We build 2U rack servers and need a passive heatsink for their LGA 4189 processors. The chassis fans supply the air, and technicians swap the heatsink in the field with the processor clipped beneath it in its carrier.

Positions run from the socket's centre: x along the air, y across.

1. Volume: 20,000 a year, at no more than 40 US dollars each.
2. Heat: 205 W continuously in 35 °C air arriving at 3 m/s, with the processor lid at 70 °C or less.
3. Room: 120 mm in x, 82 mm in y between the memory modules, 70 mm above the lid.
4. Mass: 600 g at most.
5. Lid: 70 x 52 mm. The face against it must be flat within 0.1 mm.
6. Fastening: four sprung M4 x 0.7 studs on 97.5 x 57.6 mm centres, each seated after seven turns. Together they clamp with up to 1,330 N.
7. Tightening: from above, T30 driver with a 6.35 mm bit, up to 1.36 N m.
8. No corner may lift while the first stud is tightened. The socket has four loops for this, at x = ±54 to 55.5 and y = ±22, 2 mm below the lid's top. Each takes a hook up to 1.6 mm thick from the outer side and pulls with up to 55 N.
9. These locks must work with a finger at 10 N or less and survive a 15 N push at either end of travel. An unlocked corner must not be tightened by mistake.
10. Carrier: four latches snap into 6 x 3 mm windows at (±30, -34.5) and (±15, 34.5).
11. Nothing may come loose inside the server.
12. Plastics, labels excepted, to UL 94 V-0. Shipping and storage at -40 to 85 °C.
13. Fitting instructions must stay on the product.

The maker is a thermal hardware firm with machining, extrusion, skiving, die casting, presses, moulding, wire forming and ovens. It buys in plating, heat treatment, printing, fans, pumps and sealed cooling parts.

# The design

**What the brief asks of the air and the metal**

Fins 78 mm across and 59.5 mm tall meet 0.078 x 0.0595 x 3 = 0.0139 m³/s if the duct lets none pass round them. At 205 W that air warms by about 13 K. With the lid allowed 35 K above the incoming air, some 22 K remain for fins, base and grease.

The clamp gives 1,330 / 4 = 333 N at each stud. The studs stand well outside the lid, so the base is a loaded beam as well as a heat spreader.

**Fins: many, thin and light**

An extrusion is the cheap answer. At a usual gap ratio of about 20:1, though, fins of this height need 3 mm gaps, and 78 mm then holds about 20 of them. Thin copper fins conduct better, but the set I need would weigh about 740 g, over the limit by itself.

I choose 52 fins of 0.3 mm aluminium 1050 at 1.5 mm pitch. The gaps are 1.2 mm and 80% of the face is open. The fins are notched, folded and zipped together in a progressive die, which suits the price and the volume. Folded flanges set the pitch, and claws on each fin hook behind a dovetail on the next. Nickel plating lets solder wet them.

The studs decide the lengths. Between the stud rows, 24 fins run 112 mm. On each side, 14 fins stop at 90 mm, so a round 6.35 mm bit passes their ends with 0.6 mm to spare. Their lower ends are cut back to 78 mm to make room for the fastenings.

**Getting heat to the fin tops**

Air in a 1.2 mm gap takes about 7.5 x 0.027 / 0.0024 = 85 W/m²K. A 59.5 mm fin fed only at its foot would then work at about a third of its surface's worth. So five 6 mm copper heat pipes carry heat up into the fins. Three enter from the front with upper legs at 43.5 mm, and two from the rear at 30 mm. Each bends at 12 mm radius, and its lower leg is flattened to 3 mm and soldered to the base.

The pipes stand 15 mm apart, which puts four of the bends over the carrier's latch windows. The fins are already slotted there, and at least 2.6 mm stays free under each bend.

**A base that spreads heat and keeps the clamp off its rim**

A solid copper slab of 113 x 78 x 4.5 mm weighs 355 g and would bring the heatsink to about 670 g. A bought vapour chamber spreads the heat for 85 g. It is 3.3 mm thick at the pan and 0.8 mm at the rim.

That rim is no place for 333 N nuts, and tin-bismuth solder creeps when warm. So a 2.5 mm steel frame lies under the rim, and pockets in the rim let the nuts bear on the steel. The frame's ends rest 2.8 mm deep on a 77 x 57 x 1.2 mm copper contact plate, which lies on the lid. The clamp therefore passes by contact from nut to frame to plate to lid.

- **Frame:** the lever from stud to bearing is at most 13 mm, so each side rail carries 333 x 13 = 4,330 N mm. At a latch window 7.3 mm of rail is left, giving 7.3 x 2.5² / 6 = 7.6 mm³ and 570 MPa with no help from the chamber. Soft steel would yield, so I use C45 hardened to 36 HRC. It is stamped, then nickel plated for soldering and baked against hydrogen.
- **Contact plate:** if the frame bears at the plate's outer edge, the ends see 665 x 3.5 / 13.7 = 170 MPa. Half-hard copper can yield at 180 MPa, so the plate must be ordered hard, R290. Across the lid the plate is too thin to stay flat alone, so it relies on the soldered pan and fins behind it.

**Nuts that cannot fall into the server**

A turned metal nut needs turning, broaching and tapping. At 80,000 a year the price favours moulding, which forms flange and T30 recess together and leaves only the bore to drill, countersink and tap. In PPS-GF40, the 46 mm² seat sees 333 / 46 = 7 MPa.

Each nut turns in a moulded holder of V-0 polycarbonate. Two spring fingers overlap its flange by 0.6 mm. It can rise 5.5 mm, and seven turns need 4.9 mm. Two clips snap each holder under the frame, so no screws are needed.

**Locks that also guard the nuts**

A stamped lever on a rivet could hook the loop, but it needs a second feature to bar the driver. One bent wire does both. Its bail swings 24 degrees about cranks trapped between holder and frame. Swung in, it stands over the nut. Swung out, it clears the bit by 3 mm and its foot moves under the loop. The leg leans 14 degrees, so the loop's pull draws the bail towards its locked stop. A ridge on each side of the holder pushes the sprung arms to one stop or the other.

The wire is 1.4 mm stainless 301. With the loop at 55.5 mm the lever is 4.45 mm, and 55 x 4.45 / 0.27 = about 910 MPa, with more inside the bends. Plain 304 would take a set. Two wires are right-handed and two left-handed; one holder serves both.

**Putting it together**

1. Set the three fin packs side by side and push in the pipes dry. Lay solder paste along the notches above the pipes and along the arches.
2. Stack contact plate, frame and chamber with printed paste, and lower the fins onto them. Clamp and reflow once at about 160 °C. The plate lies on a ground face to keep it flat.
3. Spring each wire onto its holder and put the nut in from below. With the heatsink upside down, snap on the four corners.
4. Stick on the polyester label and print the grease.

**Check against the brief**

1. Price: not costed; quotes are needed against the 40 dollars. Stamped aluminium fins, moulded nuts and holders, and bent wires serve it.
2. Heat: to be tested. Air rise 13 K, fin surface about 6 K and grease about 2 K give 56 °C before the drops in solder, chamber and pipes, which have 14 K and must be worked out.
3. Room: met. 115 of 120 mm over the wire feet, 79 of 82 mm over the pipes, 64.4 of 70 mm above the lid with label and grease.
4. Mass: met at about 530 of 600 g: fins 224, frame 86, chamber 85, pipes 73, contact plate 47, the rest 15. That is 20 g over the 510 g I set in the specification, which is still to be raised for the steel load path.
5. Lid: the plate covers all of it, the grease 63 x 50 mm. Flatness is to be tested after reflow.
6. Studs: positions (97.5 x 57.6 mm) and travel (5.5 mm for 4.9) met. The load path is worked out above; bowing of the frame and contact plate, the pull this puts on the solder, and creep of the nut's thread under lasting load are to be tested. Alone, each side rail would bow 4,330 x 71.4² / (8 x 205,000 x 13.4) = 1 mm, so the soldered parts' hold must be worked out or the frame stiffened.
7. Driver access: met for a round 6.35 mm shank, with 0.6 mm to the fins. A hexagonal one, 7.3 mm over its corners, has only 0.1 mm, which tolerances can use up: the outer fins must be shortened, or the buyer asked for round shanks. The recess at 1.36 N m is to be tested.
8. Corner hold-down: to be tested. At 55.5 mm the wire's bends are near yield, and a greasy foot could slip further out. The 1.05 mm inside bend radius is tight, so first articles need a crack check. Before release the bends' stress must be worked out and the foot given a stop.
9. Locks: the bail bars the driver when unlocked, 0.5 mm off the nut's axis, which is met. Finger force is estimated at 4 to 5 N, and that and the 15 N push are to be tested.
10. Carrier windows: met, 6 x 3 mm at all four places.
11. Captive parts: to be tested. The fingers overlap each nut's flange, but their 45 degree ramps also let a worn nut be tipped out on purpose, so fingers and clips need a pull test.
12. V-0: both grades need certificates for their thinnest walls, about 0.9 mm in the holder. Cold storage of the water-filled parts is to be tested, as are clips and solder at 85 °C.
13. Instructions: not met yet. The label has room for them, but its print must still be drawn; its adhesion is to be tested.

design.py (build123d, millimetres) builds the pieces and their assembly, and ends with product, the parts list, where each made piece names the folder of its shop programs.

FILE: design.py
"""Passive 2U server heatsink for socket LGA 4189: a vapour chamber, five heat pipes and 52 zipped fins."""
from math import cos, radians, sin, tan

from build123d import *


# Base: a vapour chamber, a hardened steel frame under its rim and a copper contact plate under its pan. The nuts bear on
# the frame and the frame's ends on the plate, so the clamping load reaches the processor without hanging on solder.
BASE_L, BASE_W, BASE_CHAMFER, BASE_R = 113, 78, 4, 1
RIM_T, FRAME_T = 0.8, 2.5
STUD_X, STUD_Y, STUD_HOLE, STUD_LEAD = 97.5 / 2, 57.6 / 2, 4.5, 5.5  # LGA 4189 bolster plate
PAN_L, PAN_W, PAN_R, PAN_PLAY = 71, 57, 5, 0.2  # as deep as the frame is thick
CONTACT_L, CONTACT_R, CONTACT_T = 77, 3, 1.2  # as wide as the pan
GREASE_L, GREASE_W, GREASE_T = 63, 50, 0.2
CPU_L, CPU_W, CPU_T, LID_L, LID_W, LID_T = 77.5, 56.5, 1.5, 70, 52, 3  # LGA 4189 package
CONTACT_Z = CPU_T + LID_T + GREASE_T
SEAT_Z = CONTACT_Z + CONTACT_T + FRAME_T  # top of the frame: nuts, wires and holders stand on it
BASE_Z = SEAT_Z + RIM_T  # top of the chamber: fins and pipes stand on it

# Fins
FIN_T, PITCH, FIN_H, FIN_R = 0.3, 1.5, 59.5, 2.5
OUTER_FINS, MIDDLE_FINS = 14, 24
LONG_L, SHORT_L, FOOT_L = 112, 90, 78
UNDERCUT_IN, UNDERCUT_OUT = 27, 31.5  # heights of the slope that clears the wire
LOCK_X, LOCK_W = 35.7, 6.2  # zipper lock: two claws of each fin hook behind the dovetail of the next
DOVETAIL_W, NECK_W, CLAW_L, SEAM, LOCK_RELIEF = 3, 2, 0.8, 0.05, 0.6
SLOT_W, SLOT_SHOULDER, SLOT_R = 8.2, 2.2, 3
PASTE_W, PASTE_RISE, PASTE_R = 2, 5.6, 0.5  # keyhole notch through each collar: solder paste is laid along it, on the pipe
LABEL_L, LABEL_W, LABEL_T, LABEL_R = 65, 68, 0.2, 2

# Heat pipes: three tall ones go in from the front, two short ones from the rear
PIPE_D, PIPE_BEND, PIPE_PLAY = 6, 12, 0.1  # the play fills with solder
PIPE_PITCH, TALL_H, SHORT_H, PIPE_Y = 15, 43.5, 30, 36.5
FLAT_W, FLAT_H, FLAT_RAMP = 7.7, 3, 5  # lower leg
TIP_D, TIP_L = 2.8, 3
ARCH_W, ARCH_R = 8.2, 1.2
TALL = [(i * PIPE_PITCH, TALL_H) for i in (-2, 0, 2)]
SHORT = [(i * PIPE_PITCH, SHORT_H) for i in (-1, 1)]

# Nut. The sizes of nut, wire and holder run from the stud: x along the fins, y outward, z from the frame's top
NUT_D, NUT_H, NUT_FILLET, NUT_POSE = 8.6, 11.5, 0.25, 40
FLANGE_D, FLANGE_T, FLANGE_CHAMFER = 10.2, 1.8, 0.4
THREAD_D, THREAD_PITCH, THREAD_LEAD, NUT_TURNS = 4, 0.7, 5.4, 7  # M4 stud of the bolster plate
NUT_FLOAT = NUT_TURNS * THREAD_PITCH + 0.6  # the nut rides up on the stud's tip, so the wires lock before the thread starts
TORX_A, TORX_B, TORX_R, TORX_DEPTH, TORX_LEAD = 5.65, 4.1, 0.46, 3.5, 0.3  # ISO 10664 T30
DIMPLE_D, DIMPLE_AT, DIMPLE_DEPTH = 0.9, 3.35, 0.3
DRAFT, SHUT_OFF = 0.6, 3.5  # degrees; the second where the mould's halves meet

# Anti-tilt wire: its cranks lie on the frame. Its one leg is on the outer side, away from socket and carrier
WIRE_D, WIRE_BEND, BAIL_R = 1.4, 1.75, 4.5
PIVOT_Y, PIVOT_Z = -8.5, WIRE_D / 2
EDGE_X = BASE_L / 2 - STUD_X
BAIL_X, BAIL_L, LEAN, SWING = EDGE_X - WIRE_D / 2, 26, 42, 24
FOOT_X = EDGE_X + 1  # the foot's tip stands out under the base
LEG_X, LEG_L, LEG_LEAN, STUB_X = 2.3, 7.5, 14, -1  # a pull on the leaning leg draws the bail onto its locked stop

# Holder
PLATE_X, PLATE_FRONT, PLATE_BACK, PLATE_T, PLATE_CHAMFER = 6.2, 7.6, -10.3, 1.8, 2.5
BORE_R, LIP_R, RING_R, RING_H = FLANGE_D / 2 + 0.3, NUT_D / 2 + 0.2, 6.45, 5.2
RAMP_Z = FLANGE_T + NUT_FLOAT - (BORE_R - FLANGE_D / 2)  # the lips' undersides rise from here at 45 degrees
LIP_Z = RAMP_Z + BORE_R - LIP_R
LIP_LAND, LIP_LEAD = 0.2, 1.4
FINGER_H = LIP_Z + LIP_LAND + LIP_LEAD
WALLS = [(25, 46, RAMP_Z - 0.2), (95, 155, RING_H)]  # from and to in degrees, and height
FINGERS = [(52, 88, FINGER_H), (232, 270, FINGER_H)]
SADDLE_FRONT, SADDLE_H, GROOVE_X, GROOVE_D, RELIEF_X = -7.4, 3.6, 5.6, WIRE_D + 0.3, 4.5
CHEEK_X, CHEEK_BACK, CHEEK_H, BEND_ROOM = 4.7, -9, 8, 1.6
RIDGE, RIDGE_SLOPE = (4.5, 6.5), 30  # detent, from and to along the bail's arm
STOP_Y, STOP_Z, REAR_STOP_Z = -4.3, (4.3, 9), (5.5, CHEEK_H)  # the side wall rises under the locked arm
SIDE_X, SIDE_H, SIDE_FRONT, ROOT_R = 5, 5, 4.5, 0.4
CLIP_T, CLIP_W, CLIP_ROOT, SLIT, BARB, BARB_H, CLIP_PLAY, CATCH_PLAY = 1.1, 3.6, 2, 0.9, 0.7, 1.3, 0.1, 0.15
CLIP_X, CATCH, GAP_Y = EDGE_X - CLIP_T, FRAME_T + CATCH_PLAY, CLIP_W / 2 + SLIT + 0.1  # the clips end flush with the base

# Openings in each corner of the frame: a notch for the wire's leg, with a land under its crank, and a recess for the outer clip
NOTCH_X, NOTCH_BACK, NOTCH_FRONT, NOTCH_R, LAND_X, LAND_Y = 1.2, -9.8, -4.65, 1.7, 4.6, -7.7
RECESS_X, RECESS_Y = CLIP_X - CLIP_PLAY, 2
WINDOW_L, WINDOW_W, WINDOW_R = 3, 6.2, 1.25  # for the inner clip
POCKET_PLAY = 0.15  # a pocket in the rim sets the holder
CORNERS, PIN_1 = [(1, -1), (1, 1), (-1, 1), (-1, -1)], (-1, 1)  # the pin 1 corner is left square
STUDS = [(i * STUD_X, j * STUD_Y) for i, j in CORNERS]
SEATS = [Location((x, y, 0), (0, 0, 0 if y > 0 else 180)) for x, y in STUDS]
WINDOWS = [(i * (STUD_X - RECESS_X - WINDOW_L / 2), j * STUD_Y) for i, j in CORNERS]

# The processor carrier's four latches snap into the base under the pipes' bends, where the fins are slotted.
# Front and rear pairs differ, so the carrier goes on one way only
LATCH_L, LATCH_W, LATCH_Y = 6, 3, 34.5
LATCHES = [(x, -LATCH_Y) for x, _ in TALL if x] + [(x, LATCH_Y) for x, _ in SHORT]
STANDING = (Align.CENTER, Align.CENTER, Align.MIN)


def rounded(corners):
    """A face from corners (x, y, radius)."""
    with BuildSketch(mode=Mode.PRIVATE) as face:
        Polygon(*[c[:2] for c in corners], align=None)
        for x, y, r in corners:
            if r:
                fillet(face.vertices().sort_by_distance((x, y, 0))[0], r)
    return face.sketch


def both_sides(half):
    return half + [(-x, *rest) for x, *rest in half[::-1]]


def base_outline():
    x, y, r = EDGE_X, BASE_W / 2 - STUD_Y, BASE_R
    side = [(x, LAND_Y, r), (LAND_X, LAND_Y, r), (LAND_X, NOTCH_BACK, r), (NOTCH_X, NOTCH_BACK, r), (NOTCH_X, NOTCH_FRONT, NOTCH_R),
            (RECESS_X, NOTCH_FRONT, r), (RECESS_X, RECESS_Y, r), (x, RECESS_Y + x - RECESS_X, r)]
    outline = []
    for i, j in CORNERS:
        corner = [(x, y, r)] if (i, j) == PIN_1 else [(x, y - BASE_CHAMFER, r), (x - BASE_CHAMFER, y, r)]
        outline += [(i * (STUD_X + a), j * (STUD_Y + b), radius) for a, b, radius in (side + corner)[::i * j]]
    return outline


def base_face():
    with BuildSketch(mode=Mode.PRIVATE) as face:
        add(rounded(base_outline()))
        with Locations(*LATCHES):
            RectangleRounded(LATCH_L, LATCH_W, WINDOW_R, mode=Mode.SUBTRACT)
    return face.sketch


def holder_outline(play=0):
    x, front = PLATE_X + play, PLATE_FRONT + play
    return both_sides([(x, PLATE_BACK - play), (x, front - PLATE_CHAMFER), (x - PLATE_CHAMFER, front)])


def make_frame():
    with BuildPart() as frame:
        with BuildSketch():
            add(base_face())
            RectangleRounded(PAN_L + 2 * PAN_PLAY, PAN_W + 2 * PAN_PLAY, PAN_R + PAN_PLAY, mode=Mode.SUBTRACT)
            with Locations(*WINDOWS):
                RectangleRounded(WINDOW_L, WINDOW_W, WINDOW_R, mode=Mode.SUBTRACT)
        extrude(amount=FRAME_T)
        with Locations(*[Location((x, y, 0), (180, 0, 0)) for x, y in STUDS]):
            CounterSinkHole(STUD_HOLE / 2, STUD_LEAD / 2, counter_sink_angle=90)
    return frame.part


def make_vapour_chamber():
    back = PIVOT_Y - GROOVE_D / 2
    with BuildPart() as chamber:
        with BuildSketch():
            add(base_face())
            with Locations(*SEATS):  # nut, wire and holder reach through the rim to the steel
                Polygon(*holder_outline(POCKET_PLAY), align=None, mode=Mode.SUBTRACT)
                Polygon(*both_sides([(RECESS_X + WINDOW_L, back), (RECESS_X + WINDOW_L, SIDE_FRONT + POCKET_PLAY)]),
                        align=None, mode=Mode.SUBTRACT)
        extrude(amount=RIM_T)
        with BuildSketch():
            RectangleRounded(PAN_L, PAN_W, PAN_R)
        extrude(amount=-FRAME_T)
        fillet(chamber.edges().group_by(Axis.Z)[0], 1)
    return chamber.part


def make_contact_plate():
    with BuildPart() as plate:
        with BuildSketch():
            RectangleRounded(CONTACT_L, PAN_W, CONTACT_R)
        extrude(amount=CONTACT_T)
    return plate.part


def bend_relief(x):
    """A notch in the fin's top edge, beside a lock."""
    low = FIN_H - LOCK_RELIEF
    return [(x + LOCK_RELIEF, FIN_H, 0), (x + LOCK_RELIEF, low, 0), (x, low, 0), (x, FIN_H, 0)]


def fin_layout(slotted):
    """Outline, flanges, collars and locks of one fin. It has slots for the bends of the pipes named, collars for the rest."""
    foot = (FOOT_L if slotted else LONG_L) / 2
    outline, flanges, collars, start = [(-foot, 0, 0)], [], [], -foot
    for x, h in sorted(TALL + SHORT):
        if (x, h) in slotted:
            half = SLOT_W / 2
            side = [(half, 0, 0), (half, h + SLOT_SHOULDER, SLOT_R), (PASTE_W / 2, h + half, 0), (PASTE_W / 2, h + PASTE_RISE, PASTE_R)]
        else:  # the arch's flange lies on the pipe's flat leg and presses it down in the oven
            half = ARCH_W / 2
            side = [(half, 0, 0), (half, FLAT_H, ARCH_R)]
            flanges.append([(x - half + ARCH_R, FLAT_H), (x + half - ARCH_R, FLAT_H)])
            collars.append((x, h))
        outline += [(x - a, y, r) for a, y, r in both_sides(side)]
        flanges.append([(start, 0), (x - half, 0)])
        start = x + half
    flanges.append([(start, 0), (foot, 0)])
    if slotted:
        end = [(foot, UNDERCUT_IN, 0.5), (SHORT_L / 2, UNDERCUT_OUT, FIN_R), (SHORT_L / 2, FIN_H, FIN_R)]
        locks, reliefs = (LOCK_X, 0, -LOCK_X), bend_relief(LOCK_X - LOCK_W / 2 - LOCK_RELIEF) + bend_relief(LOCK_W / 2)
        flanges += [[(x + LOCK_W / 2, FIN_H), (x - LOCK_W / 2, FIN_H)] for x in locks]
    else:
        end, locks, reliefs = [(foot, FIN_H, FIN_R)], (LOCK_X, -LOCK_X), []
        flanges.append(both_sides([(LOCK_X + LOCK_W / 2, FIN_H)]))  # one flange carries both locks, under the label
    return outline + [(foot, 0, 0)] + both_sides(end + bend_relief(LOCK_X + LOCK_W / 2) + reliefs), flanges, collars, locks


def fin_pack(count, slotted):
    outline, flanges, collars, locks = fin_layout(slotted)
    dovetail = [(LOCK_W / 2, CLAW_L), (NECK_W / 2, CLAW_L), (DOVETAIL_W / 2, 0)]
    claws = [(LOCK_W / 2, CLAW_L - SEAM), (NECK_W / 2 + 2 * SEAM, CLAW_L - SEAM), (DOVETAIL_W / 2 + 2 * SEAM, -SEAM)]
    with BuildPart() as pack:
        with BuildSketch():
            add(rounded(outline))
        plate = extrude(amount=FIN_T, mode=Mode.PRIVATE)
        with Locations(*[(0, 0, i * PITCH) for i in range(count)]):
            add(plate)
        with BuildSketch():
            for (x0, y), (x1, _) in flanges:
                with Locations(((x0 + x1) / 2, y + (FIN_T if x1 > x0 else -FIN_T) / 2)):
                    Rectangle(abs(x1 - x0), FIN_T)
            with Locations(*collars):
                Circle(PIPE_D / 2 + PIPE_PLAY + FIN_T)
        extrude(amount=count * PITCH)
        with BuildSketch(), Locations(*collars):  # keyholes
            Circle(PIPE_D / 2 + PIPE_PLAY)
            RectangleRounded(PASTE_W, PASTE_RISE, PASTE_R, align=(Align.CENTER, Align.MIN))
        extrude(amount=count * PITCH, mode=Mode.SUBTRACT)
        with BuildSketch(Plane.XZ.offset(-FIN_H)), Locations(*[(x, i * PITCH) for x in locks for i in range(1, count)]):
            Polygon(*both_sides(dovetail), *both_sides(claws)[::-1], align=None)  # the seam between claws and dovetail
        extrude(amount=FIN_T, mode=Mode.SUBTRACT)
    return pack.part


def make_front_fins():
    return fin_pack(OUTER_FINS, TALL)


def make_middle_fins():
    return fin_pack(MIDDLE_FINS, [])


def make_rear_fins():
    return fin_pack(OUTER_FINS, SHORT)


def heat_pipe(height):
    """A U whose legs point along +y: the upper one round, the lower one pressed flat."""
    end = 2 * PIPE_Y + PIPE_D / 2 - TIP_L - TIP_D / 2  # the tips end level with the other pipes' bends
    with BuildPart() as pipe:
        with BuildLine(Plane.YZ):
            FilletPolyline((end, height), (0, height), (0, PIPE_D / 2), (PIPE_BEND + 0.5, PIPE_D / 2), radius=PIPE_BEND)
        with BuildSketch(Plane.XZ.offset(-end)), Locations((0, height)):
            Circle(PIPE_D / 2)
        sweep()
        with BuildSketch(Plane.XZ.offset(-PIPE_BEND - 0.5)), Locations((0, PIPE_D / 2)):
            Circle(PIPE_D / 2)
        with BuildSketch(Plane.XZ.offset(-PIPE_BEND - FLAT_RAMP)), Locations((0, FLAT_H / 2)):
            SlotOverall(FLAT_W, FLAT_H)
        loft()
        with BuildSketch(Plane.XZ.offset(-PIPE_BEND - FLAT_RAMP)), Locations((0, FLAT_H / 2)):
            SlotOverall(FLAT_W, FLAT_H)
        extrude(amount=-(end - PIPE_BEND - FLAT_RAMP))
        with Locations(Plane.ZX.offset(end).location * Pos(height, 0)):  # swaged and welded tips
            Cone(PIPE_D / 2, TIP_D / 2 - 0.1, TIP_L, align=STANDING)
        with Locations((0, end + TIP_L, height)):
            Sphere(TIP_D / 2)
        with Locations(Plane.ZX.offset(end).location * Pos(FLAT_H / 2, 0)):
            Cone(FLAT_H / 2 - 0.1, TIP_D / 3, TIP_L, align=STANDING)
    return pipe.part


def make_tall_heat_pipe():
    return heat_pipe(TALL_H)


def make_short_heat_pipe():
    return heat_pipe(SHORT_H)


def torx():
    """The six-lobed section: each flute touches the lobes on both sides of it."""
    lobe = Vector(TORX_A / 2 - TORX_R, 0)
    across, along = lobe.X * sin(radians(30)), lobe.X * cos(radians(30)) - TORX_B / 2
    flute_r = (across ** 2 + along ** 2 - TORX_R ** 2) / (2 * (TORX_R + along))
    flute = Vector(TORX_B / 2 + flute_r, 0).rotate(Axis.Z, 30)
    end = lobe + (flute - lobe).normalized() * TORX_R
    start = Vector(end.X, -end.Y)
    points = [start, Vector(TORX_A / 2, 0), end, Vector(TORX_B / 2, 0).rotate(Axis.Z, 30), start.rotate(Axis.Z, 60)]
    with BuildSketch(mode=Mode.PRIVATE) as section:
        with BuildLine():
            for angle in range(0, 360, 60):
                ThreePointArc(*[p.rotate(Axis.Z, angle) for p in points[:3]])
                ThreePointArc(*[p.rotate(Axis.Z, angle) for p in points[2:]])
        make_face()
    return section.sketch


def make_nut(bore=THREAD_D, lead=THREAD_LEAD):
    with BuildPart() as nut:
        Cone(FLANGE_D / 2 - FLANGE_CHAMFER, FLANGE_D / 2, FLANGE_CHAMFER, align=STANDING)
        with BuildSketch(Plane.XY.offset(FLANGE_CHAMFER)):
            Circle(FLANGE_D / 2)
        extrude(amount=FLANGE_T - FLANGE_CHAMFER, taper=DRAFT)
        with BuildSketch(Plane.XY.offset(FLANGE_T)):
            Circle(NUT_D / 2)
        extrude(amount=NUT_H - FLANGE_T, taper=DRAFT)
        fillet(nut.edges().filter_by(GeomType.CIRCLE).sort_by(SortBy.RADIUS)[:2], NUT_FILLET)
        with BuildSketch(Plane.XY.offset(NUT_H - TORX_DEPTH)):
            add(torx())
        extrude(amount=TORX_DEPTH, taper=-DRAFT, mode=Mode.SUBTRACT)
        chamfer(nut.faces().sort_by(Axis.Z)[-1].inner_wires()[0].edges(), TORX_LEAD)
        with Locations((0, 0, NUT_H)):
            Hole(bore / 2)
            with PolarLocations(DIMPLE_AT, 6, 30):
                Hole(DIMPLE_D / 2, DIMPLE_DEPTH)
        if lead:  # it finds the stud's tip
            Cone(lead / 2, 0, lead / 2, align=STANDING, mode=Mode.SUBTRACT)
    return nut.part


def wire_corners(hand):
    """Foot, leg, crank, bail and stub, locked, from the middle of the pivot. The leg is on the +x side if hand is 1."""
    top = (BAIL_L * sin(radians(LEAN)), BAIL_L * cos(radians(LEAN)))
    foot = (LEG_L * sin(radians(LEG_LEAN)), -LEG_L * cos(radians(LEG_LEAN)))
    corners = [(FOOT_X, *foot), (LEG_X, *foot), (LEG_X, 0, 0), *both_sides([(BAIL_X, 0, 0), (BAIL_X, *top)]), (STUB_X, 0, 0)]
    return [(hand * x, y, z) for x, y, z in corners], [WIRE_BEND] * 3 + [BAIL_R] * 2 + [WIRE_BEND]


def make_wire(hand=1):
    corners, radii = wire_corners(hand)
    with BuildPart() as wire:
        with BuildLine():
            FilletPolyline(*corners, radius=radii)
        with BuildSketch(Plane(corners[0], z_dir=(1, 0, 0))):
            Circle(WIRE_D / 2)
        sweep()
    return wire.part


def make_left_wire():
    return make_wire(-1)


def sector(start, end, top):
    """A slice of the ring that stands on the holder's plate, before it is bored."""
    with BuildPart(mode=Mode.PRIVATE) as ring:
        with BuildSketch(Plane.XY.offset(PLATE_T)):
            Polygon((0, 0), *[Vector(2 * RING_R, 0).rotate(Axis.Z, a) for a in (start, end)], align=None)
        extrude(amount=top - PLATE_T, taper=SHUT_OFF)
        with Locations((0, 0, PLATE_T)):
            Cone(RING_R, RING_R - top * tan(radians(DRAFT)), top, align=STANDING, mode=Mode.INTERSECT)
    return ring.part


def nut_room():
    """The holder's bore. A new nut spreads the lips by their lead-in; lifted and tipped, an old one rides out on their ramps."""
    with BuildPart(mode=Mode.PRIVATE) as room:
        with BuildSketch(Plane.XZ):
            Polygon((0, 0), (BORE_R + RAMP_Z * tan(radians(DRAFT)), 0), (BORE_R, RAMP_Z), (LIP_R, LIP_Z),
                    (LIP_R, LIP_Z + LIP_LAND), (BORE_R, FINGER_H), (0, FINGER_H), align=None)
        revolve()
    return room.part


def beside_arm(z, lean, side):
    """The point (y, z) at that height on the front (1) or rear (-1) of the bail's arm."""
    return PIVOT_Y + (z - PIVOT_Z) * tan(radians(lean)) + side * WIRE_D / 2 / cos(radians(lean)), z

def make_holder():
    slope, middle = tan(radians(RIDGE_SLOPE)), radians(LEAN - SWING / 2)
    ridge = Plane((0, PIVOT_Y, PIVOT_Z), x_dir=(1, 0, 0), z_dir=(0, sin(middle), cos(middle)))
    arch, hanging = CLIP_W / 2 + SLIT, (Align.CENTER, Align.MAX)
    clip = both_sides([(-arch, 0, 0), (-arch, CLIP_ROOT, ROOT_R), (-CLIP_W / 2, CLIP_ROOT, ROOT_R), (-CLIP_W / 2, -CATCH, 0)])
    with BuildPart() as holder:
        with BuildSketch():  # plate
            Polygon(*holder_outline(), align=None)
        extrude(amount=PLATE_T, taper=DRAFT)
        with BuildSketch():  # saddle over the wire's cranks; it also ties the cheeks together
            Polygon(*both_sides([(PLATE_X, PLATE_BACK), (PLATE_X, SADDLE_FRONT)]), align=None)
        extrude(amount=SADDLE_H, taper=DRAFT)
        with BuildSketch():  # cheeks
            Polygon((CHEEK_X, CHEEK_BACK), (PLATE_X, CHEEK_BACK), (PLATE_X, 0), (CHEEK_X, 0), align=None)
            mirror(about=Plane.YZ)
            Circle(BORE_R + 0.1, mode=Mode.SUBTRACT)
        extrude(amount=CHEEK_H, taper=DRAFT)
        with BuildPart():
            with BuildSketch(Plane.YZ.offset(SIDE_X)):  # side wall with its clip and the locked stop; unlocked stop
                add(rounded([(STOP_Y, 0, 0), *clip, (SIDE_FRONT, 0, 0), (SIDE_FRONT - ROOT_R, SIDE_H, 0),
                             *[(*beside_arm(z, LEAN, 1), 0) for z in STOP_Z[::-1]]]))
                Polygon(*[beside_arm(z, LEAN - SWING, -1) for z in REAR_STOP_Z],
                        *[(CHEEK_BACK + 0.2, z) for z in REAR_STOP_Z[::-1]], align=None)
            extrude(amount=EDGE_X - SIDE_X)
            with BuildSketch(Plane.XZ), Locations((CLIP_X, -CATCH)):  # the clip's barb catches under the frame
                Polygon((CLIP_T, 0), (-BARB, 0), (-BARB, -0.3), (0, -BARB_H), (CLIP_T, -BARB_H), align=None)
            extrude(amount=CLIP_W / 2, both=True)
            for r in RIDGE:  # detent: its two flanks push the sprung arm onto one stop or the other
                crest = BAIL_X + r * tan(radians(SWING / 2)) * slope - WIRE_D / 2 / cos(radians(RIDGE_SLOPE))
                with BuildSketch(ridge.offset(r)):
                    Polygon((crest, 0), *[(PLATE_X - 0.2, side * (crest - PLATE_X + 0.2) / slope) for side in (1, -1)], align=None)
            loft()
            mirror(about=Plane.YZ)
        for wall in WALLS + FINGERS:  # walls guide the nut's flange, two spring fingers keep it
            add(sector(*wall))
        add(nut_room(), mode=Mode.SUBTRACT)
        with BuildSketch(Plane.XY.offset(-CATCH)):  # open over the barbs
            Rectangle(2 * CLIP_X, 2 * GAP_Y)
        extrude(amount=CATCH + FINGER_H, taper=-DRAFT, mode=Mode.SUBTRACT)
        with BuildSketch(Plane.YZ), Locations((PIVOT_Y, PIVOT_Z)):  # groove for the cranks: the frame closes it
            Circle(GROOVE_D / 2)
            Rectangle(GROOVE_D, GROOVE_D, align=hanging)
        extrude(amount=PLATE_X, both=True, mode=Mode.SUBTRACT)
        with BuildSketch(Plane.YZ), Locations((PIVOT_Y, PIVOT_Z)):  # room for the leg to swing
            Rectangle(GROOVE_D, GROOVE_D, rotation=LEG_LEAN + SWING, align=hanging)
        extrude(amount=RELIEF_X, both=True, mode=Mode.SUBTRACT)
        with Locations(*both_sides([(EDGE_X, PIVOT_Y + BEND_ROOM, PIVOT_Z + BEND_ROOM)])):  # and for the bail's bends
            Box(2 * (EDGE_X - GROOVE_X), EDGE_X, EDGE_X, align=(Align.CENTER, Align.MAX, Align.MAX), mode=Mode.SUBTRACT)
    return holder.part


def make_label():
    with BuildPart() as label:
        with BuildSketch():
            RectangleRounded(LABEL_L, LABEL_W, LABEL_R)
        extrude(amount=LABEL_T)
    return label.part


def make_grease():
    with BuildPart() as grease:
        with BuildSketch():
            RectangleRounded(GREASE_L, GREASE_W, 2)
        extrude(amount=GREASE_T)
    return grease.part


def make_processor():
    with BuildPart() as processor:
        with BuildSketch():
            Rectangle(CPU_L, CPU_W)
        extrude(amount=CPU_T)
        with BuildSketch(Plane.XY.offset(CPU_T)):
            RectangleRounded(LID_L, LID_W, 3)
        extrude(amount=LID_T)
    return processor.part


if __name__ == "__main__":
    holder, nut, wire, left_wire = make_holder(), make_nut(), make_wire(), make_left_wire()
    tall, short = make_tall_heat_pipe(), make_short_heat_pipe()
    seats = [Pos(0, 0, SEAT_Z) * seat for seat in SEATS]
    pivots = [seat * Pos(0, PIVOT_Y, PIVOT_Z) for seat in seats]
    assembly = Compound(children=[
        Location((0, 0, SEAT_Z)) * make_vapour_chamber(),  # Vapour chamber-1
        Location((0, 0, SEAT_Z - FRAME_T)) * make_frame(),  # Frame-1
        Location((0, 0, CONTACT_Z)) * make_contact_plate(),  # Contact plate-1
        Location((0, -MIDDLE_FINS * PITCH / 2, BASE_Z), (90, 0, 0)) * make_front_fins(),  # Front fins-1
        Location((0, MIDDLE_FINS * PITCH / 2, BASE_Z), (90, 0, 0)) * make_middle_fins(),  # Middle fins-1
        Location((0, (MIDDLE_FINS / 2 + OUTER_FINS) * PITCH, BASE_Z), (90, 0, 0)) * make_rear_fins(),  # Rear fins-1
        *[Location((x, -PIPE_Y, BASE_Z)) * tall for x, _ in TALL],  # Tall heat pipe
        *[Location((x, PIPE_Y, BASE_Z), (0, 0, 180)) * short for x, _ in SHORT],  # Short heat pipe
        *[seat * holder for seat in seats],  # Holder
        *[seat * Rot(0, 0, NUT_POSE) * nut for seat in seats],  # Nut
        *[pivot * wire for pivot in pivots[1::2]],  # Anti-tilt wire
        *[pivot * left_wire for pivot in pivots[::2]],  # Left anti-tilt wire
        Location((0, (PITCH - FIN_T) / 2, BASE_Z + FIN_H)) * make_label(),  # Label-1
        Location((0, 0, CPU_T + LID_T)) * make_grease(),  # Thermal grease-1
        Location((0, 0, 0)) * make_processor(),  # Processor-1
    ])

    four = (1, 2, 3, 4)
    wires = {1: "Left anti-tilt wire-1", 2: "Anti-tilt wire-1", 3: "Left anti-tilt wire-2", 4: "Anti-tilt wire-2"}
    packs = ["Middle fins-1", "Front fins-1", "Rear fins-1"]
    talls, shorts = [f"Tall heat pipe-{n}" for n in (1, 2, 3)], [f"Short heat pipe-{n}" for n in (1, 2)]
    undone = {f"undo {n}.{way}": to for n in four for way, to in (("slide", NUT_TURNS * THREAD_PITCH), ("turn", 360 * NUT_TURNS))}
    fin = {"material": "aluminium 1050-H14", "finish": "nickel"}
    copper = {"material": "copper", "finish": "copper"}
    spring_wire = {"material": "stainless spring steel 301", "finish": "stainless steel", "flexible": True}
    product = {
        "name": "Passive 2U server CPU heatsink, LGA 4189",
        "yearly": 20000,
        "part_of": "2U server",
        "pieces": {
            # Chamber and pipes are sealed units, ordered to these shapes; wicks, water and the fill tube are undrawn
            "Vapour chamber": {"bought": "vapour chamber 113 x 78 x 3.3", "grams": 85, **copper},
            "Frame": {"folder": "frame", "material": "steel C45", "finish": "nickel"},
            "Contact plate": {"folder": "contact_plate", **copper},
            "Front fins": {"folder": "front_fins", **fin},
            "Middle fins": {"folder": "middle_fins", **fin},
            "Rear fins": {"folder": "rear_fins", **fin},
            "Tall heat pipe": {"bought": "heat pipe 6 x 180", "grams": 15, **copper},
            "Short heat pipe": {"bought": "heat pipe 6 x 167", "grams": 14, **copper},
            "Holder": {"folder": "holder", "material": "PC V0", "finish": "black plastic"},
            "Nut": {"folder": "nut", "material": "PPS-GF40", "finish": "#d9c7a5 plastic"},
            # The wires are spring wire EN 10270-3 1.4310, stress relieved after bending
            "Anti-tilt wire": {"folder": "wire", **spring_wire},
            "Left anti-tilt wire": {"folder": "left_wire", **spring_wire},
            "Label": {"folder": "label", "material": "PET", "finish": "white plastic"},
            "Thermal grease": {"bought": "thermal grease pad 63 x 50 x 0.2, 6 W/mK", "material": "silicone", "finish": "grey plastic", "grams": 1.5},
            # The server's processor: substrate and copper lid as one piece, without its carrier
            "Processor": {"bought": "processor LGA 4189 205 W", "material": "copper", "finish": "nickel", "grams": 115, "prop": True},
        },
        "bodies": {"sink": ["Vapour chamber-1"], **{f"nut {n}": [f"Nut-{n}"] for n in four},
                   **{f"wire {n}": [wires[n]] for n in four}},
        "joins": [  # all solder is tin-bismuth, reflowed in one pass
            *[[piece, "Vapour chamber-1", "solder"] for piece in ["Frame-1", "Contact plate-1"] + packs + talls + shorts],
            ["Contact plate-1", "Frame-1", "solder"],
            *[[p, "Middle fins-1", "solder"] for p in talls + shorts],
            *[[p, "Rear fins-1", "solder"] for p in talls],
            *[[p, "Front fins-1", "solder"] for p in shorts],
            *[[f"Holder-{n}", "Frame-1", "snap"] for n in four],
            *[["Label-1", pack, "glue"] for pack in packs],
            ["Thermal grease-1", "Contact plate-1", "glue"],  # it only clings
            ["Thermal grease-1", "Processor-1", "rests"],  # in the server the nuts clamp it there
        ],
        "joints": [  # each nut screws on a sprung stud of the server, 0.7 a turn; without the stud it turns and slides
            *[{"name": f"undo {n}", "type": "turn-slide", "on": "sink", "moves": f"nut {n}", "at": seat.position, "axis": [0, 0, 1],
               "range": [0, NUT_FLOAT]} for n, seat in zip(four, seats)],
            *[{"name": f"unlock {n}", "type": "hinge", "on": "sink", "moves": f"wire {n}", "at": pivot.position, "axis": [j, 0, 0],
               "range": [0, SWING], "holds_by": [wires[n], f"Holder-{n}"]} for n, pivot, (_, j) in zip(four, pivots, CORNERS)],
        ],
        "stops": [
            *[{"joint": f"unlock {n}", "at": at, "between": [wires[n], f"Holder-{n}"]} for n in four for at in (0, SWING)],
            *[{"joint": f"undo {n}.slide", "at": NUT_FLOAT, "between": [f"Nut-{n}", f"Holder-{n}"]} for n in four],
        ],
        "bends": [[wires[n], f"Holder-{n}"] for n in four],  # the bail spreads over the detents
        "carries": [{"on": [f"Nut-{n}" for n in four], "newtons": 1330}],  # the socket's greatest clamping load
        "order": [
            {"group": "stack", "steps": [  # the pipes go in dry; then paste is laid along the keyholes and arches
                {"put": packs[:1]},
                {"put": ["Front fins-1"], "from": [0, -1, 0], "travel": 10},
                {"put": ["Rear fins-1"], "from": [0, 1, 0], "travel": 10},
                {"put": talls, "from": [0, -1, 0], "travel": 85},
                {"put": shorts, "from": [0, 1, 0], "travel": 85}]},
            {"group": "core", "steps": [  # each is lowered onto printed paste, in a fixture that sets and clamps them for reflow
                {"put": ["Contact plate-1"]},
                {"put": ["Frame-1"], "from": [0, 0, 1], "travel": 10},
                {"put": ["Vapour chamber-1"], "from": [0, 0, 1], "travel": 15},
                {"put": ["@stack"], "from": [0, 0, 1], "travel": 20}]},
            *[{"group": f"corner {n}", "steps": [  # the bail's arms are sprung over the rear stops one at a time, and grip the holder
                {"put": [wires[n]]},
                {"put": [f"Holder-{n}"], "path": [[0, 0, 1.6], [0, 30 * j, 0]]},
                {"put": [f"Nut-{n}"], "from": [0, 0, -1], "travel": 20}]} for n, (_, j) in zip(four, CORNERS)],
            {"put": ["@core"]},  # upside down, so that each nut hangs in its holder's lips while the clips snap
            *[{"put": [f"@corner {n}"], "path": [[0, 0, 7.5], [30 * i, 0, 0]]} for n, (i, _) in zip(four, CORNERS)],
            {"put": ["Label-1"], "from": [0, 0, 1], "travel": 10},
            {"put": ["Thermal grease-1"], "from": [0, 0, -1], "travel": 10},
            {"put": ["Processor-1"], "from": [0, 0, -1], "travel": 15},
        ],
        "show": [
            {"move": undone, "seconds": 2},
            {"move": {f"unlock {n}": SWING for n in four}, "seconds": 1},
            {"move": {f"unlock {n}": 0 for n in four}, "seconds": 1},
            {"move": dict.fromkeys(undone, 0), "seconds": 2},
        ],
        "spec": {
            "size": [2 * (STUD_X + FOOT_X), 79, None], "grams": 510, "watts": 205, "celsius": [-40, 85],
            "loads": [{"joint": "unlock 1", "newtons": 15}, {"joint": "undo 1.turn", "newton_metres": 1.36}],  # a finger; 12 in lb
            "mates": [["Frame-1", "holes 97.5 x 57.6"], ["Nut-1", "M4"]],
            # All four wires are unlocked for a swap
            "swap": {"pull": [0, 0, 1], "grip": "Middle fins-1", "release": "unlock 1", "tools": True, "undo": [f"Nut-{n}" for n in four]},
            "air": {"in": [-1, 0, 0], "watts": 205, "rise": 15, "m_s": 3},
        },
    }
